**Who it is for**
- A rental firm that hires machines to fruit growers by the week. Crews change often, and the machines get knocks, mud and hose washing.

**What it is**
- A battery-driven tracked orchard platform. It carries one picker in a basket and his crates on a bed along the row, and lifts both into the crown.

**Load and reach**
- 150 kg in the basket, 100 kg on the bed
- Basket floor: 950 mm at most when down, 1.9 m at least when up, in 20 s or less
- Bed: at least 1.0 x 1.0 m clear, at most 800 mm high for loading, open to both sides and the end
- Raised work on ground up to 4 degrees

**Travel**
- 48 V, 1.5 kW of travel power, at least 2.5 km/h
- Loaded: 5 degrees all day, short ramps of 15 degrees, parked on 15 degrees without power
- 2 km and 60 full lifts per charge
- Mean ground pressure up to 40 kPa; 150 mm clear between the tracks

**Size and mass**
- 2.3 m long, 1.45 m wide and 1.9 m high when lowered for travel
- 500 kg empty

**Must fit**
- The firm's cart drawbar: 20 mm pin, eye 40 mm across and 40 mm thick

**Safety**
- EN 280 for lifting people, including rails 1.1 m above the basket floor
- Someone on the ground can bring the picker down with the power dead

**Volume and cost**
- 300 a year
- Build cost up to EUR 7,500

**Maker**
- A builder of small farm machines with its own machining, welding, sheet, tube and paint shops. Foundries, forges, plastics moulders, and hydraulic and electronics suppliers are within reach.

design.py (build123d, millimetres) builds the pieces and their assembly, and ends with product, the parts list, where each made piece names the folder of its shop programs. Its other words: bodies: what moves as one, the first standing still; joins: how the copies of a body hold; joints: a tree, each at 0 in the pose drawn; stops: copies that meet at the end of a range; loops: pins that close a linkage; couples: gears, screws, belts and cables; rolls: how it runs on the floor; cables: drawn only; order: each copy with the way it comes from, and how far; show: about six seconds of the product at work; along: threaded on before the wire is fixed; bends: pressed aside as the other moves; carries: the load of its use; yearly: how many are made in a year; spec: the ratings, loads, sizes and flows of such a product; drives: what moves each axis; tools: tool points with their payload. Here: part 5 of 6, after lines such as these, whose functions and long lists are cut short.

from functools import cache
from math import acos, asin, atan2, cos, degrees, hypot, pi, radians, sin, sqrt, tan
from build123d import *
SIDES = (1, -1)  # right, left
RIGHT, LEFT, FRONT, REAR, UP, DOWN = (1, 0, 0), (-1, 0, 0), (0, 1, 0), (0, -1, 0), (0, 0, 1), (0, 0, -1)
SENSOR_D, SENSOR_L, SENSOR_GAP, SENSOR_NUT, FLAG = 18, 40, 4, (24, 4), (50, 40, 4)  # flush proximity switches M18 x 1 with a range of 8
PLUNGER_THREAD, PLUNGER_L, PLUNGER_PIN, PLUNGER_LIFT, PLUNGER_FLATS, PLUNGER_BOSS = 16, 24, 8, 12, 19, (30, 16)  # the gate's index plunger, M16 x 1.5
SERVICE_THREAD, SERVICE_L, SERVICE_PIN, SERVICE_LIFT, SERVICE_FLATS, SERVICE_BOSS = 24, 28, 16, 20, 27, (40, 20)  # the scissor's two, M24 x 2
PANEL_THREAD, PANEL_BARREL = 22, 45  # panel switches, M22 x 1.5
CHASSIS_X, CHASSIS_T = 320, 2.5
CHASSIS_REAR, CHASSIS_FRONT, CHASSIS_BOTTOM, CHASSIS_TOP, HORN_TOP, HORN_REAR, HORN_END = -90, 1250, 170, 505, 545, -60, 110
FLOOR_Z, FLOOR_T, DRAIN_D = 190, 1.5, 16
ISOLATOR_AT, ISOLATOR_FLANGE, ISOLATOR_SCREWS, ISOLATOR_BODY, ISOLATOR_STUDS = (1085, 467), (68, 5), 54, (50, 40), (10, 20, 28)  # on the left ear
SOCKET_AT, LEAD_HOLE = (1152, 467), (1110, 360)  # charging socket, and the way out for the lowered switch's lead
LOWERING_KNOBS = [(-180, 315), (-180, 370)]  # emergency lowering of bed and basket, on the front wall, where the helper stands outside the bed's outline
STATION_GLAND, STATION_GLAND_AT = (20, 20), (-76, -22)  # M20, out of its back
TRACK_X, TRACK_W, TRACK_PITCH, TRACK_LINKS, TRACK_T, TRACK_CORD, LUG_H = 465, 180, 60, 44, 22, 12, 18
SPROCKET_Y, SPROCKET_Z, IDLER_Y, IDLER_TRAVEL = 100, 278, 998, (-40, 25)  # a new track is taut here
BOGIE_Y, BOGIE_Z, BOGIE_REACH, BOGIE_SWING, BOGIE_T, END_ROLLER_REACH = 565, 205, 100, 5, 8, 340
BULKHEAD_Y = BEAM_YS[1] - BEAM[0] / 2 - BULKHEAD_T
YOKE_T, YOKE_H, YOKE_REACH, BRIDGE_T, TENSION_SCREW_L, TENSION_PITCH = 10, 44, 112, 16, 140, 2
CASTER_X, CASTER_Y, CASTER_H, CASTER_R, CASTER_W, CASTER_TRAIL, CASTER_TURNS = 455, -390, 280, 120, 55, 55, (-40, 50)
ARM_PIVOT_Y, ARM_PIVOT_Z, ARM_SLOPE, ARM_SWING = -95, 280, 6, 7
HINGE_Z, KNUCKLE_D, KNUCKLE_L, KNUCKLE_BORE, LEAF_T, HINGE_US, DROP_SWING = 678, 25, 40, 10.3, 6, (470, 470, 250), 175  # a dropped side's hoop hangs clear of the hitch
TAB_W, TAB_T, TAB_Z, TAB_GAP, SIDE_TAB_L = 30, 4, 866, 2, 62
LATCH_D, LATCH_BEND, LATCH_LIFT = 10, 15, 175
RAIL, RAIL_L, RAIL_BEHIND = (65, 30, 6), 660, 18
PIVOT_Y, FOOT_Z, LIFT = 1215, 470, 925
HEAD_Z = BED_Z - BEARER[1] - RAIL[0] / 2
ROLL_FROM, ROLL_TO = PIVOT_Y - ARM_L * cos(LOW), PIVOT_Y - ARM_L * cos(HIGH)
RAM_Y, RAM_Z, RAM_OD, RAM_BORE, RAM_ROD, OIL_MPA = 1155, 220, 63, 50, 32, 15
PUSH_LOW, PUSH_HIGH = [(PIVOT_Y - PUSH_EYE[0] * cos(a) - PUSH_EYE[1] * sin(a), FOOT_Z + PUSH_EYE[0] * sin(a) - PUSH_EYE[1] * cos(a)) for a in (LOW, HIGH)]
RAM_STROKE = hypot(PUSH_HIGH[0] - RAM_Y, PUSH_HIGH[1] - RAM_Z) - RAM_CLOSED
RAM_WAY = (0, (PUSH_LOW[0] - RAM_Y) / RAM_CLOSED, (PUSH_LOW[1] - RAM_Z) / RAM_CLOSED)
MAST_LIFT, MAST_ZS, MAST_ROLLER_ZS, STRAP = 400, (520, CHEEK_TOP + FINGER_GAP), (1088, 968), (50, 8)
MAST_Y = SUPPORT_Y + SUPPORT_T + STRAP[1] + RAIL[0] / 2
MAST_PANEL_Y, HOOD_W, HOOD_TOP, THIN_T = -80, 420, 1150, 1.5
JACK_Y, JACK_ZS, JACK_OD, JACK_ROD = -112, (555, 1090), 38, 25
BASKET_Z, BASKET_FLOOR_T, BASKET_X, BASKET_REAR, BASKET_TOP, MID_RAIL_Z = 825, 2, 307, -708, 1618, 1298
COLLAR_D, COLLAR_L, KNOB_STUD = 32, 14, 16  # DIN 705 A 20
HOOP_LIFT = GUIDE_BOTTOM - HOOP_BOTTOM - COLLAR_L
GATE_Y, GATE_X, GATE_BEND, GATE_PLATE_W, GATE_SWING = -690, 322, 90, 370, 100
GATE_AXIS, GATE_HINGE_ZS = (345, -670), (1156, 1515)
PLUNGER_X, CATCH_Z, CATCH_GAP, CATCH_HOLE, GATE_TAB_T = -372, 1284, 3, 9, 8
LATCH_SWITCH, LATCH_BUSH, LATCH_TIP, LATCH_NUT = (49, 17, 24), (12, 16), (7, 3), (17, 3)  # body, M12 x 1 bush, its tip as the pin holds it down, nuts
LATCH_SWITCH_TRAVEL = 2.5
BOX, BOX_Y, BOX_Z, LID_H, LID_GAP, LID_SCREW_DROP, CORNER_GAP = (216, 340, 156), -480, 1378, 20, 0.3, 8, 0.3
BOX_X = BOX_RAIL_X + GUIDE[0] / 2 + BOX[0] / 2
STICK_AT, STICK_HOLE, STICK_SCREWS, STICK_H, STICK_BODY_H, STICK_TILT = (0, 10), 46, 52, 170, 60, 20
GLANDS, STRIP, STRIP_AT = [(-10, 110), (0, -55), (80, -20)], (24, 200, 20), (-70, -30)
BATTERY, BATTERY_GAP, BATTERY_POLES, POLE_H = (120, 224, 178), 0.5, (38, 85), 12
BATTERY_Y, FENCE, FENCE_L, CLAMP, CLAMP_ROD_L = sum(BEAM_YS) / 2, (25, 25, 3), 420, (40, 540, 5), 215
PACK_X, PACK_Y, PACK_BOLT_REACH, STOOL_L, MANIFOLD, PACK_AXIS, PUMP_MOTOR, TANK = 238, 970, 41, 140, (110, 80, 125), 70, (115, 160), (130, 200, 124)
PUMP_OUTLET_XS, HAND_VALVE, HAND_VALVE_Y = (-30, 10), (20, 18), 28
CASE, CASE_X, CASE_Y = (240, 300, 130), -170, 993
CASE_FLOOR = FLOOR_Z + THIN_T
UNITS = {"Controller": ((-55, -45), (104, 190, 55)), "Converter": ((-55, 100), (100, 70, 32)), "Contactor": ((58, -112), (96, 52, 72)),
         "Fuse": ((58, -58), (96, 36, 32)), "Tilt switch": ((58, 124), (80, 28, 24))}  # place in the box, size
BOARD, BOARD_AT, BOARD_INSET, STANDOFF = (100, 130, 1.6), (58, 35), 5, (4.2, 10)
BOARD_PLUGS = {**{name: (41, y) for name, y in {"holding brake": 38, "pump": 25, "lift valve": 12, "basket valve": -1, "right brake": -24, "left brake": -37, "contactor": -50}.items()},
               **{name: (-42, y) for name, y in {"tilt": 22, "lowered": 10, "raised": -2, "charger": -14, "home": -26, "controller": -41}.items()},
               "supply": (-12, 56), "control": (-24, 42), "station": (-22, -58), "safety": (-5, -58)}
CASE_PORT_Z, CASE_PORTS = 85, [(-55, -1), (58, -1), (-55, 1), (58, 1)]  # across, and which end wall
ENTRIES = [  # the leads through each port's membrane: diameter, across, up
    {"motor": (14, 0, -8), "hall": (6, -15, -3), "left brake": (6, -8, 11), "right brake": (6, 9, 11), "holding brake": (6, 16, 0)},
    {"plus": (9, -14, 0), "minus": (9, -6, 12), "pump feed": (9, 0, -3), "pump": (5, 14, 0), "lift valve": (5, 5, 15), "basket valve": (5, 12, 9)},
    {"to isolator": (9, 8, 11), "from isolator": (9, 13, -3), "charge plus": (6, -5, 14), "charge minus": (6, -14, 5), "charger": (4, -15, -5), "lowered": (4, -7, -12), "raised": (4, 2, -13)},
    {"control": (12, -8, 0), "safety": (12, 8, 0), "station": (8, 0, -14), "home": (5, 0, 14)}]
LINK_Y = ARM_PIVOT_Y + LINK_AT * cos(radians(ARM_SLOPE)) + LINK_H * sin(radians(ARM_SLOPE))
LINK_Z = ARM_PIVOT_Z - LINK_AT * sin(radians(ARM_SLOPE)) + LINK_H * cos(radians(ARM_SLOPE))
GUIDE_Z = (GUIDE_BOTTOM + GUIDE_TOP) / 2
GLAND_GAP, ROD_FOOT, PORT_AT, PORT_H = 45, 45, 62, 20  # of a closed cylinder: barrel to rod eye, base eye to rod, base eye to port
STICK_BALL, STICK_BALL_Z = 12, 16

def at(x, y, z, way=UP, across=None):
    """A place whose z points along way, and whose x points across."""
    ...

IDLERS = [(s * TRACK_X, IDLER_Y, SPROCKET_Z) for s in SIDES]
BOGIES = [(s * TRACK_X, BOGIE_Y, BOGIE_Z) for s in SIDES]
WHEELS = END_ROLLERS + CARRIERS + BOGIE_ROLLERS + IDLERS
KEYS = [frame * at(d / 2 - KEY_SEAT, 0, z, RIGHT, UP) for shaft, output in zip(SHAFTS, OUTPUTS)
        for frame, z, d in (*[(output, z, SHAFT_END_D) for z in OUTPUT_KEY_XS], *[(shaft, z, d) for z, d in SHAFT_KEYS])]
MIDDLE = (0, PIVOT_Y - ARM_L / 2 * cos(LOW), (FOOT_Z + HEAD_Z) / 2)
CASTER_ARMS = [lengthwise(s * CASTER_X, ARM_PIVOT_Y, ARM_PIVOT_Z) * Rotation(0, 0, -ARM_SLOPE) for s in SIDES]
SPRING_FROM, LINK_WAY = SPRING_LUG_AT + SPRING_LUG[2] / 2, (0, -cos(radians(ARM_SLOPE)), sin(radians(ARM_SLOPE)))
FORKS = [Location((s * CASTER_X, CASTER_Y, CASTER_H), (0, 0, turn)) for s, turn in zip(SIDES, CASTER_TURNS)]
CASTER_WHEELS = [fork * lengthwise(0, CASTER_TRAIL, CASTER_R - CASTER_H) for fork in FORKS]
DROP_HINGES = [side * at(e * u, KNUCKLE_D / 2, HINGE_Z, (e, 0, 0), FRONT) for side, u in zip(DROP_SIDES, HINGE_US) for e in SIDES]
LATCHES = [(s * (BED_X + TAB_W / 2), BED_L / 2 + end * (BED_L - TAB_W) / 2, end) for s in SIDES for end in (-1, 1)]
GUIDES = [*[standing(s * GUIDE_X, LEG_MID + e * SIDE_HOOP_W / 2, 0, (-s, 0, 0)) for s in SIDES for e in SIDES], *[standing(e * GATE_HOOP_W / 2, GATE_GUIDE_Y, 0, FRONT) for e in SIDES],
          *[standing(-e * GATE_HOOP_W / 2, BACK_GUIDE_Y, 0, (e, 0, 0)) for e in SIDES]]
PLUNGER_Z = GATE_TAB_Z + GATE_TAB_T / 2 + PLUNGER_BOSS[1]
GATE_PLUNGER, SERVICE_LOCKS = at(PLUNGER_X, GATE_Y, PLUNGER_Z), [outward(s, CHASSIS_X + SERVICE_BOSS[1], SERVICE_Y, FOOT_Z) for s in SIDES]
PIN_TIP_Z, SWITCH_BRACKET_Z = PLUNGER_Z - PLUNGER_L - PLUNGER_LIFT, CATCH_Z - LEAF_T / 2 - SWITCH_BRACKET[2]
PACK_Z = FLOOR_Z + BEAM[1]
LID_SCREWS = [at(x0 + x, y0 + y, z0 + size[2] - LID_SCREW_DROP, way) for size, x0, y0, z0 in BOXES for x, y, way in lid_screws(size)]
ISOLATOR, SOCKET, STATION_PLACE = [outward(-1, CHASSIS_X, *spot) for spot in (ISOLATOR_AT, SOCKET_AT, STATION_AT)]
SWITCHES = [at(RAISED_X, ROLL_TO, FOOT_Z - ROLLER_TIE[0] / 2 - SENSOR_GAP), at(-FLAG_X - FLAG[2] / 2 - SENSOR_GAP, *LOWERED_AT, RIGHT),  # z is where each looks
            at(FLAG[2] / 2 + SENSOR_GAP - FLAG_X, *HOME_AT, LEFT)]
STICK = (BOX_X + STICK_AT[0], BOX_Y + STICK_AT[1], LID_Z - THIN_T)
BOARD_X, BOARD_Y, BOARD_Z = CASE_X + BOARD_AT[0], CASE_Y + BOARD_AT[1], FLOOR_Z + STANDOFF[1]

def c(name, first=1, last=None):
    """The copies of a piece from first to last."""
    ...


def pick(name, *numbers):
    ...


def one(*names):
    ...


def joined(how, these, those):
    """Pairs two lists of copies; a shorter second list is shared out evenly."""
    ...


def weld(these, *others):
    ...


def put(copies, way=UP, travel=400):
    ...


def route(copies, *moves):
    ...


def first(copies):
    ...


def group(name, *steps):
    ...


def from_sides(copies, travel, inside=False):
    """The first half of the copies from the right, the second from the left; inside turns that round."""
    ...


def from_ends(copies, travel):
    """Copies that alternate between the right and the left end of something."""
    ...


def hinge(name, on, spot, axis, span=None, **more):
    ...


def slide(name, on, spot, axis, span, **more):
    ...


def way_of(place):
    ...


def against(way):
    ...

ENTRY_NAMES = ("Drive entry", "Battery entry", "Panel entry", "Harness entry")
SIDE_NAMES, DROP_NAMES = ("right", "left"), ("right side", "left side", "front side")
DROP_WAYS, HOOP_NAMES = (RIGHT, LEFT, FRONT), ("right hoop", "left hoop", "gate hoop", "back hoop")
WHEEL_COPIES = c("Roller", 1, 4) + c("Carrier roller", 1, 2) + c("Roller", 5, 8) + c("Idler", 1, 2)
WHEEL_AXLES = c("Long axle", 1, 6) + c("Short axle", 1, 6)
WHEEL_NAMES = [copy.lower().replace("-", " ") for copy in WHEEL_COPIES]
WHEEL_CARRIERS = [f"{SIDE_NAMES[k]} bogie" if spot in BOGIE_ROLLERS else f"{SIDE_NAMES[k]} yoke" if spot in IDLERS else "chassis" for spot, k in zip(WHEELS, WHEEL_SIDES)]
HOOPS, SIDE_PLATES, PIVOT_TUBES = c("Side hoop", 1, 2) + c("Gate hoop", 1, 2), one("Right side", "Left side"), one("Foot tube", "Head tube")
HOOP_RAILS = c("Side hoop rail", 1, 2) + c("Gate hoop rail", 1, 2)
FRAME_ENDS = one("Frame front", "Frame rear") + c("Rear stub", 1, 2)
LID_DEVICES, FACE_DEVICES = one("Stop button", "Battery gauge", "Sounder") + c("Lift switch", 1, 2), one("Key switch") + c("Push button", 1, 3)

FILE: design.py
def pair(name, k):
    """The k-th two copies of a piece, counted from 0."""
    return c(name, 2 * k + 1, 2 * k + 2)


def pin_ends(k):
    return pair("Pin washer", k) + pair("Pin bolt", k)


BODIES = {
    "chassis": one("Chassis floor"),
    **{name: [copy, *pair("Outer ring", k), *pair("Hub seal", k)] for k, (name, copy) in enumerate(zip(WHEEL_NAMES, WHEEL_COPIES))},
    **{f"{side} sprocket": [*[f"{name}-{k + 1}" for name in ("Sprocket", "Sprocket hub", "Hub set screw", "Sprocket shaft", "Axle output", "Brake rotor", "Coupling disc")], *c("Key", 4 * k + 1, 4 * k + 4),
                            *[copy for name in ("Bearing insert", "Insert screw", "Coupling hub", "Coupling screw") for copy in pick(name, k + 1, k + 3)]]
       for k, side in enumerate(SIDE_NAMES)},
    **{f"{side} bogie": pair("Bogie plate", k) + pair("Bush", k) + pair("Short axle", k) + c("Circlip", 4 * k + 13, 4 * k + 16) + c("Inner ring", 4 * k + 13, 4 * k + 16) + c("Axle bolt", 4 * k + 13, 4 * k + 16)
       for k, side in enumerate(SIDE_NAMES)},
    **{f"{side} yoke": [f"Yoke bridge-{k + 1}", f"Short axle-{k + 5}", *pair("Yoke leg", k), *pair("Slot bush", k), *pair("Circlip", k + 10), *pair("Inner ring", k + 10), *pair("Keeper", k + 2), *pair("Idler bolt", k)]
       for k, side in enumerate(SIDE_NAMES)},
    **{f"{side} tension screw": c("Tension screw", k + 1) + c("Nut M16", k + 1) for k, side in enumerate(SIDE_NAMES)},
    **{f"{side} caster arm": [*[f"{name}-{k + 1}" for name in ("Caster arm", "Arm end", "Spring lug", "Arm sleeve", "Caster plate", "Caster top")], *pair("Arm rib", k), *pair("Arm bush", k),
                              *c("Caster bolt", 4 * k + 1, 4 * k + 4), *c("Lock nut M10", 4 * k + 1, 4 * k + 4)] for k, side in enumerate(SIDE_NAMES)},
    **{f"{side} link": [f"{name}-{k + 1}" for name in ("Eye bolt", "Caster spring", "Spring washer", "Lock nut M16")] + pair("Nut M16", k + 1) for k, side in enumerate(SIDE_NAMES)},
    **{f"{side} service pin": c("Service pin", k + 1) for k, side in enumerate(SIDE_NAMES)},
    **{f"{side} swivel": c("Caster fork", k + 1) for k, side in enumerate(SIDE_NAMES)},
    **{f"{side} caster": c("Caster wheel", k + 1) + c("Caster tyre", k + 1) for k, side in enumerate(SIDE_NAMES)},
    "inner arms": [*pair("Scissor arm", 0), *pair("Arm boss", 0), *one("Foot tube", "Roller tie", "Push tube"), *pair("Doubler", 0), *pair("Gusset", 0), *pair("Push gusset", 0), *pair("Push lug", 0), *pair("Thrust pad", 0),
                   *c("Bush", 5, 6), *c("Bush", 9, 12), *pair("Cam follower", 0), *pair("Shim pack", 0), *c("Ram pin", 2), *pin_ends(4)],
    "outer arms": [*pair("Scissor arm", 1), *pair("Arm boss", 1), "Head tube-1", "Roller tie-2", *c("Bush", 7, 8), *c("Bush", 13, 16), *pair("Cam follower", 1), *pair("Shim pack", 1), *pair("Thrust pad", 1), "Middle pin-1", *pin_ends(2)],
    "lift barrel": one("Lift barrel"),
    "lift rod": one("Lift rod"),
    "jack barrel": one("Jack barrel"),
    "jack rod": one("Jack rod"),
    "bed": [*FRAME_ENDS, *one("Bed sheet", "Wall rail", "Wall sheet", "Mast panel", "Hood"), *c("Outer joist", 1, 4), *c("Knuckle", 1, 6), *c("Hinge washer", 1, 6), *pair("Roller rail", 0),
            *one("Switch flag"), *pair("Lug pad", 0), *pair("Rail stop", 1), *c("Stop bolt", 5, 8), *c("Thrust pad", 5, 8), *c("Shim pack", 5, 8), "Proximity switch-3", *pair("Switch nut", 2),
            *[copy for name in ("Frame side", "Bearer", "Inner joist", "Corner post", "Wall post", "Bolt post", "Wall tab", "Mast cheek", "Jack tie", "Jack foot", "Pivot lug", "Pin boss") for copy in pair(name, 0)],
            *c("Post sleeve", 1, 4), *c("Bar sleeve", 1, 4), *c("Wall washer", 1, 4), *c("Wall bolt", 1, 4), *c("Wall nut", 1, 4), *c("Cam follower", 5, 8), *c("Follower boss", 1, 4), *c("Follower nut", 1, 4), "End pin-2", *pin_ends(1), "Ram pin-3", *pin_ends(5), *c("Hinge bolt", 1, 6), *c("Lock nut M10", 9, 14)],
    **{name: [*pick("Drop rail", k + 1, k + 4), f"Bed hoop-{k + 1}", *c("Upright", 5 * k + 1, 5 * k + 5), *pair("Drop leaf", k), *pair("Hoop bolt", k), *pair("Hoop nut", k),
              *(pair("Side tab", k) + c("Rope peg", 4 * k + 1, 4 * k + 4) if k < 2 else pair("Front tab", 0))] for k, name in enumerate(DROP_NAMES)},
    **{f"latch pin {k}": c("Latch pin", k) for k in range(1, 5)},
    "basket": [*one("Head beam", "Mast shroud", "Switch bracket", "Latch switch", "Support plate", "Terminal strip", "Floor frame", "Basket floor", "Sill", "Back panel", "Wide stile", "Narrow stile", "Tread", "Gate catch", "Foot switch", "Control box", "Control lid", "Control gasket", "Joystick base"),
               *[copy for name in ("Mast rail", "Carriage strap", "Jack head", "Cover screw", "Lower basket bolt", "Upper basket bolt", "Basket post", "Basket bar", "Side frame", "Side rail", "Side panel",
                                   "Floor rib", "Box rail", "Post leaf", "Thrust washer", "Post plug", "Sill plug", "Beam boss", "Shroud stay", "Rail lip", "Latch nut", "Lock nut M12") for copy in pair(name, 0)],
               *c("Bar sleeve", 5, 8), *c("Rail sleeve", 1, 4), *pair("Rail stop", 2), *c("Stop bolt", 9, 12), *c("Panel tab", 1, 4), *c("Panel bolt", 1, 4), "Switch flag-2", *c("Lip stud", 1, 6), *c("Lip nut", 1, 6),
               "Ram pin-4", *pin_ends(6), *c("Hoop guide", 1, 4), *c("Weld nut", 1, 4), *c("Star knob", 1, 4),
               *pair("Hoop guide", 3), *pair("Weld nut", 3), *pair("Star knob", 3), *pair("Back rail", 0), *pair("Lower stile", 0), "Tread-2", "Toe board-1", *pair("Gate bolt", 0), *c("Lock nut M10", 15, 16),
               *c("Screw M5x10", 1, 5), *c("Screw M5x12", 1, 6), *c("Box bolt", 1, 4), *c("Lock nut M6", 1, 4), *c("Clinch nut", 1, 3), *LID_DEVICES, *FACE_DEVICES, *c("Panel nut", 1, 9),
               *c("Gland", 1, 3), *c("Gland nut", 1, 3), *c("Lock nut M5", 11, 12)],
    "gate": [*pair("Gate bow", 0), *pair("Gate leaf", 0), *one("Gate rail", "Gate plate", "Gate tab", "Plunger body", "Plunger boss"), *pair("Hoop guide", 2), *pair("Weld nut", 2), *pair("Star knob", 2)],
    "gate latch": one("Plunger pin"),
    "latch switch": one("Switch tip"),
    **{name: [HOOPS[k], HOOP_RAILS[k], *pair("Sill plug", k + 1), *pair("Collar", k), *pair("Collar screw", k)] for k, name in enumerate(HOOP_NAMES)},
    "joystick": one("Joystick lever"),
}

DROP_LATCHES = [(1, 2), (3, 4), (2, 4)]
SLACKENED = 360 * IDLER_TRAVEL[0] / TENSION_PITCH
JOINTS = [
    *[hinge(f"{side} track", "chassis", (s * TRACK_X, SPROCKET_Y, SPROCKET_Z), LEFT, moves=f"{side} sprocket") for s, side in zip(SIDES, SIDE_NAMES)],
    *[hinge(f"{side} bogie", "chassis", spot, RIGHT, [-BOGIE_SWING, BOGIE_SWING], holds_by="load") for spot, side in zip(BOGIES, SIDE_NAMES)],
    *[{**hinge(f"{side} tension screw", "chassis", (x, BULKHEAD_Y, z), FRONT, [SLACKENED, 0], pitch=TENSION_PITCH), "type": "screw"} for (x, _, z), side in zip(IDLERS, SIDE_NAMES)],
    # Screw and slot leave 25 more forward, for when the track has stretched
    *[slide(f"{side} yoke", "chassis", spot, FRONT, [IDLER_TRAVEL[0], 0], after={f"{side} tension screw": SLACKENED}, holds_by=[f"Tension screw-{k + 1}", f"Yoke bridge-{k + 1}"])
      for k, (spot, side) in enumerate(zip(IDLERS, SIDE_NAMES))],
    *[hinge(name, on, spot, LEFT) for name, on, spot in zip(WHEEL_NAMES, WHEEL_CARRIERS, WHEELS)],
    *[hinge(f"{side} caster arm", "chassis", arm.position, LEFT, [0, ARM_SWING], holds_by=[f"Caster spring-{k + 1}", f"Spring lug-{k + 1}"]) for k, (arm, side) in enumerate(zip(CASTER_ARMS, SIDE_NAMES))],
    *[hinge(f"{side} link", "chassis", (s * CASTER_X, LINK_Y, LINK_Z), LEFT) for s, side in zip(SIDES, SIDE_NAMES)],
    *[slide(f"{side} service pin", "chassis", spot.position, against(way_of(spot)), [0, SERVICE_LIFT], after={"lift": RAM_STROKE}, holds_by=[f"Service pin-{k + 1}", f"Service lock-{k + 1}"])
      for k, (spot, side) in enumerate(zip(SERVICE_LOCKS, SIDE_NAMES))],
    *[hinge(f"{side} swivel", f"{side} caster arm", fork.position, UP) for fork, side in zip(FORKS, SIDE_NAMES)],
    *[hinge(f"{side} caster", f"{side} swivel", axle.position, against(way_of(axle))) for axle, side in zip(CASTER_WHEELS, SIDE_NAMES)],
    hinge("lift barrel", "chassis", (0, RAM_Y, RAM_Z), LEFT),
    slide("lift", "lift barrel", (0, *PUSH_LOW), RAM_WAY, [0, RAM_STROKE], moves="lift rod"),
    hinge("inner arms", "chassis", (0, PIVOT_Y, FOOT_Z), LEFT),
    hinge("outer arms", "inner arms", MIDDLE, RIGHT),
    hinge("bed", "outer arms", (0, PIVOT_Y, HEAD_Z), LEFT),
    hinge("jack barrel", "bed", (0, JACK_Y, JACK_ZS[0]), RIGHT),
    slide("basket lift", "jack barrel", (0, JACK_Y, JACK_ZS[1]), UP, [0, MAST_LIFT], moves="jack rod"),
    slide("basket", "bed", (0, MAST_Y, MAST_ROLLER_ZS[0]), UP, [0, MAST_LIFT]),
    slide("gate latch", "gate", (PLUNGER_X, GATE_Y, PLUNGER_Z), UP, [0, PLUNGER_LIFT]),
    slide("latch switch", "basket", (PLUNGER_X, GATE_Y, PIN_TIP_Z), UP, [0, LATCH_SWITCH_TRAVEL], after={"gate latch": PLUNGER_LIFT}, holds_by=one("Latch switch", "Switch tip")),
    hinge("gate", "basket", (*GATE_AXIS, MID_RAIL_Z), UP, [0, GATE_SWING], after={"gate latch": PLUNGER_LIFT}, holds_by=["Plunger pin-1", "Gate catch-1"]),
    *[slide(name, on, GUIDES[2 * k].position + Vector(0, 0, GUIDE_Z), UP, [0, HOOP_LIFT], holds_by=[f"Star knob-{2 * k + 1}", HOOPS[k]])
      for k, (name, on) in enumerate(zip(HOOP_NAMES, ("basket", "basket", "gate", "basket")))],
    *[slide(f"latch pin {k}", "bed", (x, y, TAB_Z), UP, [0, LATCH_LIFT], loose=True) for k, (x, y, _) in enumerate(LATCHES, 1)],
    *[hinge(name, "bed", DROP_HINGES[2 * k].position, against(way_of(DROP_HINGES[2 * k])), [0, DROP_SWING], after={f"latch pin {n}": LATCH_LIFT for n in DROP_LATCHES[k]},
            holds_by=[f"Latch pin-{DROP_LATCHES[k][0]}", ("Side tab-1", "Side tab-3", "Front tab-1")[k]]) for k, name in enumerate(DROP_NAMES)],
    {**hinge("joystick", "basket", Vector(STICK) + Vector(0, 0, STICK_BALL_Z), UP, [-STICK_TILT, STICK_TILT], holds_by=one("Joystick base", "Joystick lever")), "type": "ball"},
]

# All welds are MIG fillets, stitched on sheet; weld nuts are projection welded, and studs shot on.
JOINS = [
    *weld(SIDE_PLATES, one("Chassis floor"), one("Rear wall"), one("Front wall"), c("Cross beam"), c("Cross beam", 2), one("Front beam"), one("Caster beam"),
          pair("Service rail", 0), pair("Service boss", 0), pair("Foot boss", 0), pair("Side ledge", 0), pair("Horn cap", 0)),
    *weld([*pair("Cross beam", 0), *one("Front beam", "Rear wall", "Pack stool"), *pair("Battery fence", 0)], one("Chassis floor")),
    *weld(SIDE_PLATES + pair("Foot lug", 0) + pair("Ram lug", 0), one("Front ledge")), *weld(pair("Beam collar", 0), SIDE_PLATES, one("Caster beam")), *weld(one("Plunger boss", "Switch shelf", "Switch bracket"), one("Gate tab", "Left side", "Gate catch")),
    *weld(one("Front beam", "Front ledge", "Nose plate") + pair("Front post", 0), one("Front wall")), *weld(pair("Hitch lug", 0), one("Hitch plate")), *weld(one("Caster beam"), one("Rear wall")),
    *weld(c("Front rail", 1, 4), pair("Front post", 0), one("Nose plate"), one("Front wall")),
    *weld(c("Chassis nut", 1, 4), one("Nose plate")), *weld(pair("Chassis nut", 2), one("Front wall")), *weld(pair("Chassis nut", 3), pair("Horn cap", 0)),
    *weld(pair("Ram lug", 0) + pair("Foot lug", 0), one("Front beam"), one("Front wall")), *weld(pair("Foot boss", 0), pair("Foot lug", 0)), *weld(pair("Pin boss", 0), pair("Pivot lug", 0)),
    *weld(c("Rest post", 1, 4), SIDE_PLATES, c("Post cap", 1, 4), c("Post flange", 1, 4)), *weld(c("Caster bracket", 1, 4), one("Caster beam")),
    *weld(pair("Track plate", 0), c("Cross beam"), c("Cross beam", 2)), *weld(c("Track tie", 1, 4), pair("Track plate", 0), pair("Track plate", 1)),
    *[join for name in ("Track cap", "Bulkhead") for join in weld(pair(name, 0), pair("Track plate", 0), pair("Track plate", 1))],
    *weld(c("Yoke leg", 1, 4), pair("Yoke bridge", 0)), *weld(c("Yoke guide", 1, 8), c("Track plate", 1, 4)), *weld(pair("Sprocket", 0), pair("Sprocket hub", 0)),
    *weld(pair("Caster arm", 0), pair("Arm end", 0), pair("Spring lug", 0), pair("Arm sleeve", 0), pair("Caster plate", 0)), *weld(c("Arm rib", 1, 4), pair("Caster arm", 0)),
    *weld(c("Scissor arm", 1, 4), c("Arm boss", 1, 4), PIVOT_TUBES, pair("Roller tie", 0)),
    *weld(pair("Doubler", 0), pair("Scissor arm", 0), one("Push tube")), *weld(pair("Push gusset", 0), pair("Doubler", 0), one("Push tube")),
    *weld(pair("Gusset", 0), pair("Scissor arm", 0), one("Foot tube")), *weld(pair("Push lug", 0), one("Push tube")),
    *weld(pair("Frame side", 0), one("Frame front"), pair("Rear stub", 0), one("Bed sheet")), *weld(FRAME_ENDS, one("Bed sheet")),
    *weld(pair("Bearer", 0), one("Frame front"), pair("Rear stub", 0), c("Inner joist"), c("Inner joist", 2), pair("Roller rail", 0), pair("Lug pad", 0), one("Bed sheet")),
    *weld(pair("Pivot lug", 0), pair("Lug pad", 0)), *weld(pair("Switch flag", 0), ["Roller rail-2", "Mast rail-2"]), *weld(c("Rope peg", 1, 8), c("Drop rail", 4, 5)),
    *weld(c("Outer joist", 1, 4), pair("Bearer", 0), pair("Frame side", 0)), *weld(pair("Corner post", 0), pair("Rear stub", 0), one("Wall rail"), pair("Wall tab", 0), one("Wall sheet")),
    *weld(pair("Wall post", 0), pair("Rear stub", 0), one("Wall rail")), *weld(pair("Bolt post", 0), one("Frame rear"), one("Wall rail")), *weld(one("Wall sheet", "Hood"), one("Wall rail")), *weld(one("Hood"), one("Mast panel")),
    *weld(pair("Mast cheek", 0), pair("Bearer", 0), one("Frame rear"), pair("Rear stub", 0), pair("Wall post", 0), one("Wall rail"), one("Mast panel")), *weld(pair("Jack foot", 0), c("Jack tie"), c("Jack tie", 2)),
    *weld(c("Follower boss", 1, 4), pair("Mast cheek", 0)), *weld(c("Hoop nut", 1, 6), pick("Upright", 4, 2, 9, 7, 14, 12)),
    *weld(c("Knuckle", 1, 6), pair("Frame side", 0) + one("Frame front")),
    *weld(c("Upright", 1, 15), c("Drop rail", 1, 3), c("Drop rail", 4, 6)), *weld(c("Drop leaf", 1, 6), c("Drop rail", 1, 3)),
    *weld(c("Side tab", 1, 4), pick("Upright", 5, 1, 6, 10)), *weld(pair("Front tab", 0), pick("Upright", 15, 11)),
    *weld(pair("Mast rail", 0), one("Head beam"), c("Carriage strap"), c("Carriage strap", 2)), *weld(pair("Jack head", 0), one("Head beam")),
    *weld(one("Mast shroud") + pair("Beam boss", 0), one("Head beam")), *weld(pair("Shroud stay", 0), one("Mast shroud"), c("Carriage strap", 2)), *weld(c("Lip stud", 1, 6), pair("Mast rail", 0)),
    *weld(pair("Basket post", 0), c("Basket bar"), c("Basket bar", 2), one("Floor frame"), pair("Side frame", 0)), *weld(c("Panel tab", 1, 4), pair("Basket post", 0)),
    *weld([*one("Floor frame", "Basket bar", "Sill", "Wide stile", "Narrow stile"), *pair("Side frame", 0)], one("Basket floor")),
    *weld(pair("Floor rib", 0), one("Floor frame"), one("Basket bar"), one("Basket floor")),
    *weld(one("Toe board"), one("Sill"), one("Basket floor")), *weld(pair("Lower stile", 0), c("Tread"), c("Tread", 2)),
    *weld(pair("Back rail", 0), c("Side frame"), c("Side frame", 2)), *weld(pair("Hoop guide", 3), c("Back rail"), c("Back rail", 2)), *weld(HOOPS, HOOP_RAILS),
    *weld(one("Wide stile", "Narrow stile"), one("Tread"), one("Floor frame")), *weld(pair("Side frame", 0), pair("Side rail", 0), pair("Side panel", 0)),
    *weld(c("Hoop guide", 1, 4), pair("Side frame", 0), pair("Side rail", 0)), *weld(pair("Box rail", 0) + pair("Post leaf", 0), c("Side frame")), *weld(one("Gate catch"), c("Side frame", 2)),
    *weld(c("Weld nut", 1, 8), c("Hoop guide", 1, 8)), *weld(["Gate bow-2", *one("Gate rail", "Gate plate")], c("Gate bow")), *weld(one("Gate plate"), one("Gate rail")),
    *weld(pair("Hoop guide", 2), c("Gate bow"), one("Gate rail")), *weld(pair("Gate leaf", 0) + one("Gate tab"), pick("Gate bow", 2, 1, 2)),
    *weld(pair("Beam sleeve", 0) + one("Right side"), one("Pack stool")), *weld(c("Bar sleeve", 1, 8), pair("Jack tie", 0) + pair("Basket bar", 0)),
    *weld(c("Post sleeve", 1, 4), pair("Bolt post", 0)), *weld(c("Rail sleeve", 1, 4), pair("Box rail", 0)),
    *joined("press", c("Sill plug", 3, 10), HOOP_RAILS),
    *joined("press", pair("Beam plug", 0) + pair("Sill plug", 0), one("Caster beam", "Sill")), *joined("press", pair("Post plug", 0), pair("Basket post", 0)),
    *joined("press", c("Outer ring", 1, 24), WHEEL_COPIES), *joined("press", c("Hub seal", 1, 24), WHEEL_COPIES), *joined("press", c("Arm bush", 1, 4), pair("Arm sleeve", 0)),
    *joined("press", c("Bush", 1, 4), c("Bogie plate", 1, 4)), *joined("press", c("Bush", 5, 8), PIVOT_TUBES), *joined("press", c("Bush", 9, 16), c("Arm boss", 1, 4)),
    *joined("press", c("Clinch nut", 1, 6), one("Control box", "Electrics box")), *joined("press", c("Standoff", 1, 4), one("Electrics box")),
    *joined("glue", one("Control gasket", "Electrics gasket"), one("Control lid", "Electrics lid")),
    *joined("glue", one("Battery liner"), one("Cross beam")),
    *joined("snap", c("Circlip", 1, 24), WHEEL_AXLES),
    *joined("snap", one(*ENTRY_NAMES), one("Electrics box")), *joined("snap", pair("Wall grommet", 0), one("Left side")), *joined("press", one("Pump lever"), c("Wall grommet", 2)),
]


def wheel_steps(k):
    rings = [[f"Outer ring-{n}", f"Inner ring-{n}"] for n in (2 * k + 1, 2 * k + 2)]
    return group(WHEEL_NAMES[k], first([WHEEL_COPIES[k]]), put(rings[0], RIGHT, 25), put(rings[1], LEFT, 25), put([WHEEL_AXLES[k]], RIGHT, 170),
                 *from_ends(pair("Circlip", k), 40), *from_ends(pair("Hub seal", k), 40))


def pin_steps(k, pin, travel, *onward):
    return [route([pin], (travel, 0, 0), *onward), *from_ends(pair("Pin washer", k), 5), *from_ends(pair("Pin bolt", k), 27)]


def running_gear_steps(k):
    """Bogie, idler, sprocket and shaft of one side."""
    side, n, out = SIDE_NAMES[k], k + 1, (SIDES[k], 0, 0)
    plates, bushes = pair("Bogie plate", k), pair("Bush", k)
    return [
        wheel_steps(6 + 2 * k), wheel_steps(7 + 2 * k),
        group(f"{side} bogie", first(plates[1:]), put(bushes[1:], LEFT, 20), put([f"@{WHEEL_NAMES[6 + 2 * k]}"], RIGHT, 50), put([f"@{WHEEL_NAMES[7 + 2 * k]}"], RIGHT, 50), put(plates[:1], RIGHT, 30),
              put(bushes[:1], RIGHT, 20), *from_ends(c("Axle bolt", 4 * k + 13, 4 * k + 16), 27), put(c("Long axle", 6 + n), RIGHT, 170)),
        put([f"@{side} bogie"], DOWN, 200), *from_ends(pair("Keeper", k), 5), *from_ends(pair("Axle bolt", 10 + k), 27),
        group(f"{side} tension screw", first(c("Tension screw", n)), put(c("Nut M16", n), FRONT, 130)), route([f"@{side} tension screw"], (0, -98, 0), (0, 0, 150)),
        group(f"{side} yoke", first(c("Yoke bridge", n)), *from_ends(pair("Yoke leg", k), 20)), put([f"@{side} yoke"], FRONT, 200), wheel_steps(10 + k), put([f"@{WHEEL_NAMES[10 + k]}"], FRONT, 200),
        *from_ends(pair("Slot bush", k), 10), *from_ends(pair("Keeper", 2 + k), 5), *from_ends(pair("Idler bolt", k), 42),
        put(c("Bearing housing", n + 2) + c("Bearing insert", n + 2), UP, 250), route(pair("Flange bolt", k + 2), (42 * out[0], 0, 0), (0, 150, 60)),
        *[route(c("Lock nut M14", 2 * k + 5 + half), (-22 * out[0], 0, 0), (0, 0, 150 * e)) for half, e in enumerate(SIDES)],
        group(f"{side} sprocket", first(c("Sprocket hub", n)), put(c("Sprocket", n), out, 60)), put([f"@{side} sprocket"], UP, 250),
        group(f"{side} shaft", first(c("Sprocket shaft", n)), put(c("Key", 4 * k + 4), UP, 10)), put([f"@{side} shaft"], out, 260), put(c("Hub set screw", n), DOWN, 20),
        put(c("Bearing housing", n) + c("Bearing insert", n), out, 50), put(pair("Flange bolt", k), out, 45),
        *[route(c("Lock nut M14", 2 * k + 1 + half), (-22 * out[0], 0, 0), (0, 0, 150 * e)) for half, e in enumerate(SIDES)], put(pick("Insert screw", n, n + 2), UP, 10),
        route(c("Key", 4 * k + 3), (0, 0, 8), (-62 * out[0], 0, 0), (0, 0, 300)), route(c("Coupling hub", n), (-62 * out[0], 0, 0), (0, 0, 350)), put(c("Coupling screw", n), UP, 10),
        route(c("Coupling disc", n), (-10 * out[0], 0, 0), (0, 0, 350)),
    ]


def brake_steps(k):
    """Brake and inner coupling hub of one side, onto the axle."""
    out, keyway = (SIDES[k], 0, 0), way_of(KEYS[4 * k])
    return [put(pair("Key", 2 * k), keyway, 10), put(c("Brake field", k + 1) + c("Brake rotor", k + 1), out, 120), put(c("Brake bolt", 4 * k + 1, 4 * k + 4), out, 75),
            put(c("Coupling hub", k + 3), out, 55), put(c("Coupling screw", k + 3), keyway, 10)]


def caster_steps(k):
    side, n, out = SIDE_NAMES[k], k + 1, (SIDES[k], 0, 0)
    return [
        group(f"{side} caster arm", first(c("Caster arm", n)), put(c("Arm sleeve", n), out, 90), put(c("Arm end", n), LINK_WAY, 20), put(pair("Arm rib", k), DOWN, 70),
              put(c("Spring lug", n), UP, 20), put(c("Caster plate", n), DOWN, 20), *from_ends(pair("Arm bush", k), 30),
              group(f"{side} link", first(c("Eye bolt", n)), *[put([copy], LINK_WAY, 160) for copy in (f"Nut M16-{2 * k + 4}", f"Nut M16-{2 * k + 3}", f"Spring washer-{n}", f"Caster spring-{n}")]),
              put([f"@{side} link"], against(LINK_WAY), 60), put(c("Lock nut M16", n), LINK_WAY, 40),
              put([f"Caster {part}-{n}" for part in ("top", "fork", "wheel", "tyre")], DOWN, 50), *[route(pair("Caster bolt", 2 * k + half), (0, 0, -25.5), (120 * s, 0, 0)) for half, s in enumerate(SIDES)],
              put(c("Lock nut M10", 4 * k + 1, 4 * k + 4), UP, 20)),
        put([f"@{side} caster arm"], REAR, 120), put(pair("Eye spacer", k), UP, 60), put(pair("Arm bolt", k), out, 125), put(pair("Lock nut M16", 1 + k), against(out), 35),
    ]


def drop_side_steps(k):
    tabs = [put(pair("Side tab", k), DROP_WAYS[k], 20), put(c("Rope peg", 4 * k + 1, 4 * k + 4), DROP_WAYS[k], 30)] if k < 2 else from_ends(pair("Front tab", 0), 20)
    return [
        group(DROP_NAMES[k], first(c("Drop rail", k + 1)), put(c("Upright", 5 * k + 1, 5 * k + 5), UP, 20), put(c("Drop rail", k + 4), UP, 20), put(pair("Drop leaf", k), DROP_WAYS[k], 20), *tabs,
              put(pair("Hoop nut", k), against(DROP_WAYS[k]), 15), put(c("Bed hoop", k + 1), UP, 220), put(pair("Hoop bolt", k), against(DROP_WAYS[k]), 40)),
        put([f"@{DROP_NAMES[k]}"], DROP_WAYS[k], 80), put(pair("Hinge washer", k), DROP_WAYS[k], 30),
        *[step for n in (2 * k, 2 * k + 1) for step in (put(c("Hinge bolt", n + 1), against(way_of(DROP_HINGES[n])), 70), put(c("Lock nut M10", n + 9), way_of(DROP_HINGES[n]), 20))],
    ]


def lid_steps(k, name):
    return [put([name], UP, 260), *[put(c("Screw M5x10", 3 * k + n + 3), way_of(LID_SCREWS[3 * k + n]), 12) for n in range(3)]]


def clinch_steps(k):
    return [put(c("Clinch nut", 3 * k + n + 1), against(way_of(LID_SCREWS[3 * k + n])), 10) for n in range(3)]


def hoop_steps(k):
    rail_way, plug_ways = (RIGHT, LEFT, REAR, FRONT)[k], (FRONT, REAR) if k < 2 else (RIGHT, LEFT)
    knob_ways = ((LEFT, LEFT), (RIGHT, RIGHT), (FRONT, FRONT), (RIGHT, LEFT))[k]
    return [
        group(HOOP_NAMES[k], first([HOOPS[k]]), put([HOOP_RAILS[k]], rail_way, 20), *[put(c("Sill plug", n), way, 20) for n, way in enumerate(plug_ways, 2 * k + 3)]),
        put([f"@{HOOP_NAMES[k]}"], UP, 700),
        *[step for n, way in enumerate(knob_ways, 2 * k + 1) for step in (
            route(c("Collar", n), (0, 0, -COLLAR_L - 1), [60 * v for v in way]), put(c("Collar screw", n), way, 10), put(c("Star knob", n), way, 20))],
    ]

ORDER = [
    group("chassis", first(one("Chassis floor")), put(pair("Cross beam", 0) + one("Front beam", "Pack stool") + pair("Battery fence", 0), UP, 60), put(pair("Beam sleeve", 0), UP, 60),
          put(one("Rear wall"), REAR, 40), put(pair("Ram lug", 0) + pair("Foot lug", 0), UP, 250), put(one("Front ledge"), FRONT, 60),
          group("front wall", first(one("Front wall")), put(pair("Chassis nut", 2), REAR, 10), group("nose", first(one("Nose plate")), put(c("Chassis nut", 1, 4), REAR, 30)), put(["@nose"], FRONT, 20),
                put(c("Front rail", 1, 4), FRONT, 30), *from_ends(pair("Front post", 0), 40)),
          put(["@front wall"], FRONT, 40), put(one("Caster beam"), REAR, 60),
          *[step for k, plate_copy in enumerate(SIDE_PLATES) for step in (
              group(f"{SIDE_NAMES[k]} wall", first([plate_copy]), put([f"{name}-{k + 1}" for name in ("Service rail", "Side ledge", "Horn cap")], (-SIDES[k], 0, 0), 20), put(c("Chassis nut", k + 7), DOWN, 10),
                    put(pair("Post flange", k), (SIDES[k], 0, 0), 20), put(pair("Rest post", k), (SIDES[k], 0, 0), 40), put(pair("Post cap", k), UP, 20), put(c("Service boss", k + 1), (SIDES[k], 0, 0), 20), *[put(one("Switch shelf"), RIGHT, 40)] * k),
              put([f"@{SIDE_NAMES[k]} wall"], (SIDES[k], 0, 0), 230), put(c("Foot boss", k + 1), (SIDES[k], 0, 0), 90), put(c("Beam collar", k + 1), (SIDES[k], 0, 0), 200),
              group(f"{SIDE_NAMES[k]} track frame", first(c("Track plate", k + 1)), put(pair("Track tie", k), (SIDES[k], 0, 0), 20), put(c("Track plate", k + 3), (SIDES[k], 0, 0), 20),
                    put(c("Bulkhead", k + 1), UP, 100), put(c("Track cap", k + 1), REAR, 700), *[put(pair("Yoke guide", k + n), FRONT, 180) for n in (0, 2)]),
              put([f"@{SIDE_NAMES[k]} track frame"], (SIDES[k], 0, 0), 150), put(pick("Caster bracket", k + 1, k + 3), (SIDES[k], 0, 0), 120))]),
    first(["@chassis"]),
    put(c("Buffer", 1, 4), UP, 20), *from_ends(pair("Beam plug", 0), 20), *from_sides(c("Post bolt", 1, 8), 25), put(pair("Horn screw", 0), UP, 20),
    *[route(c("Post nut", 4 * k + 1, 4 * k + 4), (-45 * s, 0, 0), (0, 0, 200)) for k, s in enumerate(SIDES)],
    group("hitch", first(one("Hitch plate")), put(pair("Hitch lug", 0), FRONT, 20)), put(["@hitch"], FRONT, 20), put(c("Hitch bolt", 1, 4), FRONT, 25),
    *[step for k in range(6) for step in (wheel_steps(k), put([f"@{WHEEL_NAMES[k]}"], DOWN if k < 4 else UP, 150), *from_ends(pair("Axle bolt", k), 27))],
    *running_gear_steps(0), *running_gear_steps(1),
    # The axle comes down with its tongues upright, into the grooves of both coupling discs.
    group("axle", first(one("Axle case", "Drive motor", "Holding brake") + pair("Axle output", 0)), *brake_steps(0), *brake_steps(1)), put(["@axle"], UP, 400), put(c("Case bolt", 1, 4), REAR, 25),
    *[route(c("Coupling guard", k + 1), (-35 * s, 0, 0), (0, 0, 350)) for k, s in enumerate(SIDES)], put(c("Guard bolt", 1, 4), REAR, 25),
    *[route(pair("Guard nut", k), (0, 18, 0), (-45 * s, 0, 0), (0, 0, 300)) for k, s in enumerate(SIDES)],
    {"put": pair("Track", 0), "in_place": "wound"},  # each is endless, and is levered over its slackened idler
    *caster_steps(0), *caster_steps(1),
    route(one("Pump manifold", "Pump motor", "Oil tank"), (0, 0, 5), (-25, 0, 0), (0, 0, 300)), put(pair("Pack bolt", 0), DOWN, 75),
    put(one("Lift barrel", "Lift rod"), UP, 450), *pin_steps(3, "Ram pin-1", 88, (0, -100, 0), (0, 0, 450)),
    put(one("Pump cover") + pair("Lowering knob", 0), FRONT, 50), put(pair("Cover bolt", 0), FRONT, 20), route(c("Panel nut", 11, 12), (0, -55, 0), (0, 0, 300)),
    put(pair("Wall grommet", 0) + c("Proximity switch", 2), LEFT, 50), put(c("Switch nut", 3), LEFT, 40), put(c("Switch nut", 4), RIGHT, 15), put(one("Pump lever"), LEFT, 610),
    put(c("Proximity switch", 1), UP, 50), put(c("Switch nut", 1), UP, 40), route(c("Switch nut", 2), (0, 0, -15), (50, 0, 0), (0, 0, 200)),
    *[put(c("Service lock", k + 1) + c("Service pin", k + 1), (s, 0, 0), 35) for k, s in enumerate(SIDES)],
    put(one("Station case", "Station stop"), LEFT, 30), put(pair("Station screw", 0), LEFT, 70), route(pair("Station nut", 0), (40, 0, 0), (0, -70, 0), (0, 0, 300)),
    group("electrics", first(one("Electrics box")), *clinch_steps(1), put(c("Standoff", 1, 4), DOWN, 15), put(one(*ENTRY_NAMES[:2]), REAR, 10), put(one(*ENTRY_NAMES[2:]), FRONT, 10),
          put(one("Interlock board"), UP, 30), put(c("Board screw", 1, 4), UP, 10)),
    put(["@electrics"], UP, 350), put(one(*UNITS), UP, 30), put(c("Unit screw", 1, 10), UP, 20), put(c("Lock nut M5", 1, 10), DOWN, 15),
    group("electrics lid", first(one("Electrics lid")), put(one("Electrics gasket"), DOWN, 25)), *lid_steps(1, "@electrics lid"),
    put(one("Isolator", "Charging socket"), LEFT, 70), put(c("Isolator screw", 1, 4), LEFT, 20), put(c("Isolator nut", 1, 4), RIGHT, 20), put(c("Panel nut", 10), RIGHT, 50),
    put(one("Battery liner"), UP, 60), put(c("Battery", 1, 4), UP, 350), put(one("Battery clamp"), UP, 30), put(pair("Clamp rod", 0), UP, 220), put(pair("Lock nut M8", 1), DOWN, 20), put(pair("Lock nut M8", 0), UP, 20),

    group("inner arms", first(one("Push tube")), *from_ends(pair("Push lug", 0), 200), *from_ends(pair("Doubler", 0), 20), *from_ends(pair("Scissor arm", 0), 20), *from_ends(pair("Arm boss", 0), 40),
          put(one("Foot tube", "Roller tie"), RIGHT, 600), put(pair("Gusset", 0) + pair("Push gusset", 0), UP, 80), *from_ends(c("Bush", 5, 6) + c("Bush", 9, 12), 20),
          *from_ends(pair("Shim pack", 0), 5), *from_ends(pair("Cam follower", 0), 45), *from_ends(pair("Thrust pad", 0), 10)),
    group("outer arms", first(one("Head tube")), *from_ends(pair("Scissor arm", 1), 50), *from_ends(pair("Arm boss", 1), 40), put(["Roller tie-2"], RIGHT, 600),
          *from_ends(c("Bush", 7, 8) + c("Bush", 13, 16), 20), *from_ends(pair("Shim pack", 1), 5), *from_ends(pair("Cam follower", 1), 45), *from_ends(pair("Thrust pad", 1), 10)),
    group("scissor", first(["@outer arms"]), route(["@inner arms"], (0, -100, 0), (0, 0, 300)), *pin_steps(2, "Middle pin-1", 600)),
    {**route(["@scissor"], (0, RAIL_L + 15, 0), (0, 0, 200)), "turn": {"at": [0, ROLL_FROM, FOOT_Z], "axis": RIGHT, "angle": 6}}, *pin_steps(0, "End pin-1", 670),
    put(pair("Rail stop", 0), FRONT, 40), *from_sides(c("Stop bolt", 1, 4), 25), *pin_steps(4, "Ram pin-2", 88),

    group("bed", first(one("Frame rear")), *from_ends(pair("Mast cheek", 0), 20), *from_ends(pair("Rear stub", 0), 20), *from_ends(pair("Bearer", 0), 20),
          put(pair("Inner joist", 0) + c("Outer joist", 1, 4), UP, 70), put(one("Frame front"), FRONT, 20), *from_ends(pair("Frame side", 0), 50),
          put(pair("Roller rail", 0) + pair("Lug pad", 0), DOWN, 20), put(pair("Pivot lug", 0) + one("Switch flag"), DOWN, 20),
          *from_ends(pair("Pin boss", 0), 40), route(one("Bed sheet"), (0, 0, 20), (0, 40, 0)), put(pair("Corner post", 0) + pair("Wall post", 0) + pair("Bolt post", 0), UP, 20),
          put(c("Post sleeve", 1, 4), REAR, 40), put(one("Wall rail"), UP, 80), put(one("Wall sheet"), UP, 220),
          *from_sides(c("Follower boss", 1, 4), 20, inside=True), put(one("Mast panel"), UP, 220), put(one("Hood"), FRONT, 120),
          *from_ends(pair("Wall tab", 0), 20), *[put(pair("Knuckle", k), way, 20) for k, way in enumerate(DROP_WAYS)],
          *from_sides(c("Shim pack", 5, 8), 5), *from_sides(c("Cam follower", 5, 8), 45), *from_sides(c("Follower nut", 1, 4), 40, inside=True), *from_sides(c("Thrust pad", 5, 8), 10), put(pair("Rail stop", 1), FRONT, 40), *from_sides(c("Stop bolt", 5, 8), 25),
          put(c("Proximity switch", 3), LEFT, 45), put(c("Switch nut", 5), LEFT, 20), put(c("Switch nut", 6), RIGHT, 30)),
    route(["@bed"], (0, 55, 0), (0, 0, 200)), *pin_steps(1, "End pin-2", 670),
    group("jack bracket", first(c("Jack foot")), put(pair("Jack tie", 0), FRONT, 20), put(c("Jack foot", 2), REAR, 20), put(c("Bar sleeve", 1, 4), FRONT, 50)),
    put(["@jack bracket"], REAR, 160), put(c("Wall washer", 1, 4), FRONT, 10), put(c("Wall bolt", 1, 4), FRONT, 95), put(c("Wall nut", 1, 4), REAR, 25),
    put(one("Jack barrel", "Jack rod"), REAR, 80), *pin_steps(5, "Ram pin-3", 88),
    group("carriage", first(one("Head beam")), put(pair("Beam boss", 0), REAR, 80), put(pair("Mast rail", 0) + pair("Jack head", 0), DOWN, 60), put(pair("Carriage strap", 0), REAR, 20),
          put(pair("Shroud stay", 0), FRONT, 70), put(one("Mast shroud") + c("Switch flag", 2) + c("Lip stud", 1, 6), FRONT, 20), put(pair("Rail lip", 0), FRONT, 60), put(c("Lip nut", 1, 6), FRONT, 15)),
    put(["@carriage"], UP, 640), *pin_steps(6, "Ram pin-4", 88), put(pair("Rail stop", 2), DOWN, 30), *from_sides(c("Stop bolt", 9, 12), 25),
    put(one("Support plate"), REAR, 20), put(pair("Cover screw", 0), REAR, 10),

    group("basket", first(c("Basket bar")), *from_ends(pair("Basket post", 0), 20), put(c("Basket bar", 2), FRONT, 50), put(c("Bar sleeve", 5, 8), FRONT, 50),
          put(pair("Floor rib", 0), REAR, 20), put(one("Floor frame"), REAR, 20), route(one("Basket floor"), (0, 0, 10), (0, -600, 0)),
          put(c("Panel tab", 1, 4), FRONT, 50), put(one("Sill"), UP, 20), put(one("Toe board"), UP, 20), put(one("Wide stile", "Narrow stile"), DOWN, 50), put(one("Tread"), DOWN, 20),
          put(pair("Lower stile", 0), DOWN, 30), put(c("Tread", 2), DOWN, 20),
          *[step for k, s in enumerate(SIDES) for step in (
              group(f"{SIDE_NAMES[k]} railing", first(c("Side frame", k + 1)), put(c("Side rail", k + 1), DOWN, 500), put(pair("Hoop guide", k), (-s, 0, 0), 20), put(pair("Weld nut", k), (-s, 0, 0), 20),
                    put(c("Side panel", k + 1), (s, 0, 0), 20), *([put(pair("Box rail", 0), RIGHT, 20), put(c("Rail sleeve", 1, 4), RIGHT, 30), put(pair("Post leaf", 0), (0.9, -0.4, 0), 40)] if s > 0 else
                      [put(one("Gate catch"), (-0.95, -0.3, 0), 40), put(one("Switch bracket"), DOWN, 20)])),
              route([f"@{SIDE_NAMES[k]} railing"], (0, 0, 10), (600 * s, 0, 0)), *[put(pair("Back rail", 0), LEFT, 20)] * (s > 0))],
          put(pair("Hoop guide", 3), REAR, 20), *from_ends(pair("Weld nut", 3), 20)),
    put(["@basket"], REAR, 60), route(one("Back panel"), (0, -60, 0), (0, 0, 600)), route(c("Panel bolt", 1, 4), (0, -60, 0), (0, 0, 600)),
    group("latch switch", first(one("Latch switch", "Switch tip")), put(c("Latch nut", 2), UP, 20)), put(c("Latch nut", 1), LEFT, 40), put(["@latch switch"], DOWN, 20),
    put(pair("Post plug", 0), UP, 20), *from_ends(pair("Sill plug", 0), 20),
    route(pair("Lower basket bolt", 0), (0, -75, 0), (0, 0, -100)), put(pair("Upper basket bolt", 0), REAR, 70),
    route(pair("Lock nut M12", 0), (0, 24, 0), (0, 0, -300)),
    route(one("Foot switch"), (0, 0, 30), (60, 0, 0), (0, 0, 800)), put(pair("Screw M5x10", 0), DOWN, 12), *hoop_steps(0), *hoop_steps(1), *hoop_steps(3),
    group("gate", first(c("Gate bow")), put(one("Gate rail"), DOWN, 30), put(c("Gate bow", 2), DOWN, 30), put(one("Gate plate"), REAR, 20), put(pair("Hoop guide", 2), FRONT, 20), put(pair("Weld nut", 2), FRONT, 20),
          put(pair("Gate leaf", 0), (0.75, 0.65, 0), 30), put(one("Gate tab"), LEFT, 30), put(one("Plunger boss"), UP, 20), *hoop_steps(2)),
    put(pair("Thrust washer", 0), UP, 10), put(["@gate"], REAR, 80), put(pair("Gate bolt", 0), UP, 32), put(c("Lock nut M10", 15, 16), DOWN, 20), put(one("Plunger body", "Plunger pin"), UP, 40),
    group("control box", first(one("Control box")), *clinch_steps(0), put(c("Gland", 1, 3), DOWN, 15), put(c("Gland nut", 1, 3), UP, 160), put(FACE_DEVICES, FRONT, 50), put(c("Panel nut", 6, 9), REAR, 50)),
    put(["@control box"], RIGHT, 50), put(c("Box bolt", 1, 4), LEFT, 37), put(c("Lock nut M6", 1, 4), RIGHT, 20),
    put(one("Terminal strip"), UP, 160), put(pair("Screw M5x12", 0), UP, 160), put(c("Lock nut M5", 11, 12), DOWN, 15),
    group("control lid", first(one("Control lid")), put(one("Control gasket"), DOWN, 25), put(one("Joystick base", "Joystick lever"), DOWN, 200), put(c("Screw M5x12", 3, 6), UP, 14), put(LID_DEVICES, UP, 50), put(c("Panel nut", 1, 5), DOWN, 50)),
    *lid_steps(0, "@control lid"),
    *drop_side_steps(0), *drop_side_steps(1), *drop_side_steps(2), put(c("Latch pin", 1, 4), UP, LATCH_LIFT),
]


def lead(d, finish, *way):
    """A cable through its corners, each rounded to four diameters. A body's name in the way holds for the corners after it; "free" ones hang between two bodies."""
    body, corners = "chassis", []
    for item in way:
        if isinstance(item, str):
            body = item
        else:
            corners.append((body, Vector(item)))
    runs = [b - a for (_, a), (_, b) in zip(corners, corners[1:])]
    room = [run.length * (0.95 if k in (0, len(runs) - 1) else 0.49) for k, run in enumerate(runs)]
    through = [(*corners[0], runs[0])]
    for k, (body, corner) in enumerate(corners[1:-1]):
        cut = min(4 * d * tan(radians(runs[k].get_angle(runs[k + 1])) / 2) + 1, *room[k:k + 2])
        if body != "free":
            through += [(body, corner - runs[k].normalized() * cut, runs[k]), (body, corner + runs[k + 1].normalized() * cut, runs[k + 1])]
    through.append((*corners[-1], runs[-1]))
    return {"d": d, "finish": finish, "through": [[body, [round(v, 1) for v in spot], [round(v, 3) for v in run.normalized()]] for body, spot, run in through]}


def from_plug(name, z=CASE_PORT_Z + FLOOR_Z):
    x, y = BOARD_X + BOARD_PLUGS[name][0], BOARD_Y + BOARD_PLUGS[name][1]
    return [(x, y, BOARD_Z + BOARD[2]), (x, y, z)]


def port(name, inside=22, outside=22):
    """Straight out through a lead's hole in the electrics box, from so far inside to so far outside."""
    (x, end), (_, across, up) = next((place, leads[name]) for place, leads in zip(CASE_PORTS, ENTRIES) if name in leads)
    return [(CASE_X + x + across, CASE_Y + end * (CASE[1] / 2 + reach), FLOOR_Z + CASE_PORT_Z + up) for reach in (-inside, outside)]


def risen(name, inside, outside, z):
    """Out through the box's front wall, and straight up to z."""
    corners = port(name, inside, outside)
    return [*corners, (*corners[1][:2], z)]


def switch_back(k, reach=0):
    return tuple((SWITCHES[k] * at(0, 0, -SENSOR_L - reach)).position)


def on_unit(name, x, y, rise):
    (x0, y0), (_, _, height) = UNITS[name]
    return (CASE_X + x0 + x, CASE_Y + y0 + y, CASE_FLOOR + height + rise)


def pole(side, k):
    """The k-th battery pole from the rear, on one side."""
    centre = BATTERY_Y + (k // 2 - 0.5) * (BATTERY[1] + BATTERY_GAP)
    return (side * ((BATTERY_GAP + BATTERY[0]) / 2 + BATTERY_POLES[0]), centre + (2 * (k % 2) - 1) * BATTERY_POLES[1], LINK_LEAD_Z)


def over_scissor(k, side=1):
    """Lane k from the foot pivot to the bed's front corner. It loops behind the middle pin, and runs along the two end pins, under the bed's front tube."""
    step, loop = LANE * k, MIDDLE[1] - 55
    x = side * (60 + step)
    return ["inner arms", (x, PIVOT_Y - 5 + step, 438), (x, 800, 458), (x, loop, 480), "free", (x, loop, 587),
            "outer arms", (x, 750, 587), (x, PIVOT_Y - 60, 556 - step), (x, FRONT_LANE, 556 - step),
            "bed", (side * 420, FRONT_LANE, 628 - step), (side * (570 + step), FRONT_LANE, 628 - step)]


def under_bed(k):
    """Lane k hangs in bights under the bed's right edge."""
    x = 570 + LANE * k
    return [(x, 1080, 626), *[(x, y, z) for y, z in BIGHTS[k]], (x, -42 - LANE * k, 590)]


def up_the_mast(k):
    """From the bed to the control box, with a loop behind the support plate that takes up the basket's lift."""
    step, (x, y) = LANE * k, GLANDS[k]
    x, y = BOX_X + x, BOX_Y + y
    return [(340, -42 - step, 616), (75 - step, -42 - step, 616), (75 - step, -104, 690), (75 - step, -104, 900 + step), (180 + step, -104, 900 + step), "free", (180 + step, -141 + step, 505),
            "basket", (342 + step, -141 + step, 505), (336 + step, -165, 700), (336 + step, -165, 1110), (345 + step, -215, 1265), (x, y, 1275), (x, y, BOX_Z + 70),
            (STRIP_X, STRIP_Y + 70 - 35 * k, BOX_Z + 85), (STRIP_X, STRIP_Y + 70 - 35 * k, STRIP_Z)]


def to_strip(k, spot, way):
    """A control's lead to the k-th way of the terminal strip."""
    y, bend = STRIP_Y + 80 - 14 * k, Vector(spot) + Vector(way) * 20
    return lead(4, GREY, "basket", spot, tuple(bend), (STRIP_X, y, STRIP_Z + 25), (STRIP_X, y, STRIP_Z))


LANE, FRONT_LANE, LINK_LEAD_Z = 14, 1268, FLOOR_Z + BATTERY[2] + POLE_H + 4
BIGHTS = [((760, 575), (540, 622), (200, 600)), ((880, 595), (540, 624), (200, 585)), ((680, 560), (500, 620), (200, 618))]
STRIP_X, STRIP_Y, STRIP_Z = BOX_X + STRIP_AT[0], BOX_Y + STRIP_AT[1], BOX_Z + THIN_T + STRIP[2]
SOOT, PLUS, GREY = "black rubber", "red rubber", "grey plastic"
VALVES = [(PACK_X - MANIFOLD[0] / 2 - 44, PACK_Y + e * 21, PACK_Z + 100) for e in SIDES]
OUTLETS = [(PACK_X + x, PACK_Y, PACK_Z + MANIFOLD[2] + 14) for x in PUMP_OUTLET_XS]
RAM_PORT = tuple(Vector(RAM_OD / 2 + PORT_H, RAM_Y, RAM_Z) + Vector(RAM_WAY) * PORT_AT)
STUDS = [(ISOLATOR_BODY[1] + ISOLATOR_STUDS[1] / 2 - CHASSIS_X, ISOLATOR_AT[0] + e * ISOLATOR_STUDS[2] / 2, ISOLATOR_AT[1] - ISOLATOR_STUDS[0] / 2) for e in SIDES]
SOCKET_ENDS = [(PANEL_BARREL - CHASSIS_X - 4 - 5 * k, SOCKET_AT[0] + 3 * (-1) ** k, SOCKET_AT[1] - PANEL_THREAD / 2) for k in range(3)]
STATION_END = tuple((STATION_PLACE * at(*STATION_GLAND_AT, -STATION_GLAND[1])).position)
HAND_VALVES = [(OUTLETS[0][0] - HAND_VALVE[0] / 2, PACK_Y + e * HAND_VALVE_Y, PACK_Z + MANIFOLD[2] + HAND_VALVE[1] / 2) for e in (-1, 1)]
KNOB_ENDS = [(x, CHASSIS_FRONT - PANEL_BARREL, z) for x, z in LOWERING_KNOBS]
LATCH_SWITCH_END = (PLUNGER_X, GATE_Y, PIN_TIP_Z - LATCH_TIP[1] - LATCH_BUSH[1] - LATCH_SWITCH[2])

# Supply rails:
#   48 V, 100 A peak: four 12 V 48 Ah batteries in series, then fuse (125 A), isolator and contactor, in 16 mm2 leads. The charging socket has its own 20 A fuse.
#   12 V, 7 A in work, 15 A rated: converter, fed from the isolator through a 5 A fuse, to the interlock board.
#   CONTROL, 12 V, 1.4 A: through a 3 A fuse on the board, to the stop chain, the control harness, the sensors and the 5 V regulator.
#   Stop chain, 12 V, 1.1 A: through the ground stop to the ground station's changeover key. At rest that feeds the basket's key and stop (BASKET_SAFE), and behind them
#   the foot switch (PEDAL). Held over, it cuts the basket off and feeds GROUND_KEY instead, so the ground station works whatever is set in the basket.
#   SAFE, 12 V, 1 A: from BASKET_SAFE or GROUND_KEY, through diodes, to the contactor's coil.
#   RUN, 12 V, 3 A: from the converter through a relay on the board, which PEDAL or GROUND_KEY pulls in, to pump, valves and steering brakes.
#   TRAVEL, 12 V, 3.4 A: through a second relay, which only PEDAL pulls in, to the holding brake and the differential lock on its plug; they get 11.8 V. The controller's enable comes from PEDAL too.
#   So with the foot lifted the valves shut, the pump stops, the controller is disabled and the holding brake grips, whatever the processor or a MOSFET does.
# Loads and inputs:
#   drive motor, 35 A, 100 A peak: controller, 3 x 10 mm2; its Hall sensors: controller, 8-core lead; throttle and reverse come from the board
#   pump motor, 25 A: contactor and its own start relay, 16 mm2
#   contactor coil 1 A, start relay 1.5 A, two valves 1.5 A, holding brake with differential lock 3.4 A, two steering brakes 2.5 A: one MOSFET each on the board, 2 x 1 mm2
#   each brake's coil is clamped at about 30 V, so that its field falls within 0.05 s
#   tilt switch, the raised, lowered and basket-down switches, the charging socket's inhibit pin: board inputs, a lead each
#   ground stop, ground key, the ground's two lift selectors, which are fed from GROUND_KEY and have inputs of their own: station lead
#   joystick, lift switches (fed from PEDAL), push buttons, gauge, sounder, latch switch: terminal strip and control harness; key, stop button, foot switch: terminal strip and safety harness, 1 mm2
# The board lets one motion run at a time, and it wants to see RUN and TRAVEL dead before each start.
# Unless bed and basket are both down it only creeps, at 0.2 m/s. Tilt then blocks travel as well as lifting, and sounds. An unlatched gate blocks all but lowering; charging blocks travel.
# Leads and hoses end in plugs, lugs or unions, and cable ties hold them along their ways and inside each entry; none is drawn
CABLES = [
    *[lead(9, SOOT, pole(s, 1), pole(s, 2)) for s in SIDES], lead(9, SOOT, pole(1, 0), pole(-1, 0)),
    lead(9, PLUS, pole(-1, 3), (-170, 720, LINK_LEAD_Z), (-170, 720, 275), *port("plus", 85)[::-1], on_unit("Fuse", -18, 0, 0)),
    lead(9, SOOT, pole(1, 3), (40, 690, LINK_LEAD_Z), (-185, 690, LINK_LEAD_Z), (-185, 690, 287), *port("minus", 30)[::-1], (-190, 925, 262), on_unit("Controller", 10, 10, 4)),
    lead(9, PLUS, on_unit("Fuse", 18, 0, 0), on_unit("Fuse", 18, 0, 66), *risen("to isolator", 70, 37, 385), (*STUDS[0][:2], 395), STUDS[0]),
    lead(9, PLUS, on_unit("Contactor", -22, 14, 4), (-150, 950, 272), *risen("from isolator", 70, 43, 370), (*STUDS[1][:2], 375), STUDS[1]),
    lead(9, PLUS, on_unit("Contactor", 22, 14, 4), (-135, 955, 268), on_unit("Controller", 20, 40, 4)),
    lead(9, PLUS, on_unit("Contactor", 0, 18, 4), *port("pump feed", 22, 43), (85, 800, 272), (85, 1040, 258), (160, 1100, 248), (160, 1100, 285)),
    lead(9, SOOT, pole(1, 3), (150, 900, LINK_LEAD_Z), (150, 1040, LINK_LEAD_Z), (PACK_X, 1140, PACK_Z + PACK_AXIS + PUMP_MOTOR[0] / 2 + 4)),
    lead(14, "orange rubber", on_unit("Controller", 0, -30, 7), *port("motor"), (-225, 318, 262), (188, 318, 262), (188, 268, 315)),
    lead(6, GREY, on_unit("Controller", -15, -30, 3), *port("hall"), (-240, 285, 252), (62, 285, 252), (62, 255.4, 305.6)),
    lead(5, GREY, on_unit("Contactor", -8, 14, 0), on_unit("Contactor", -8, 14, 24), on_unit("Fuse", -8, -5, 64), on_unit("Fuse", -8, -5, 0)),
    lead(5, GREY, on_unit("Fuse", -8, 10, 0), on_unit("Fuse", -8, 10, 74), on_unit("Converter", -20, 0, 70), on_unit("Converter", -20, 0, 0)),
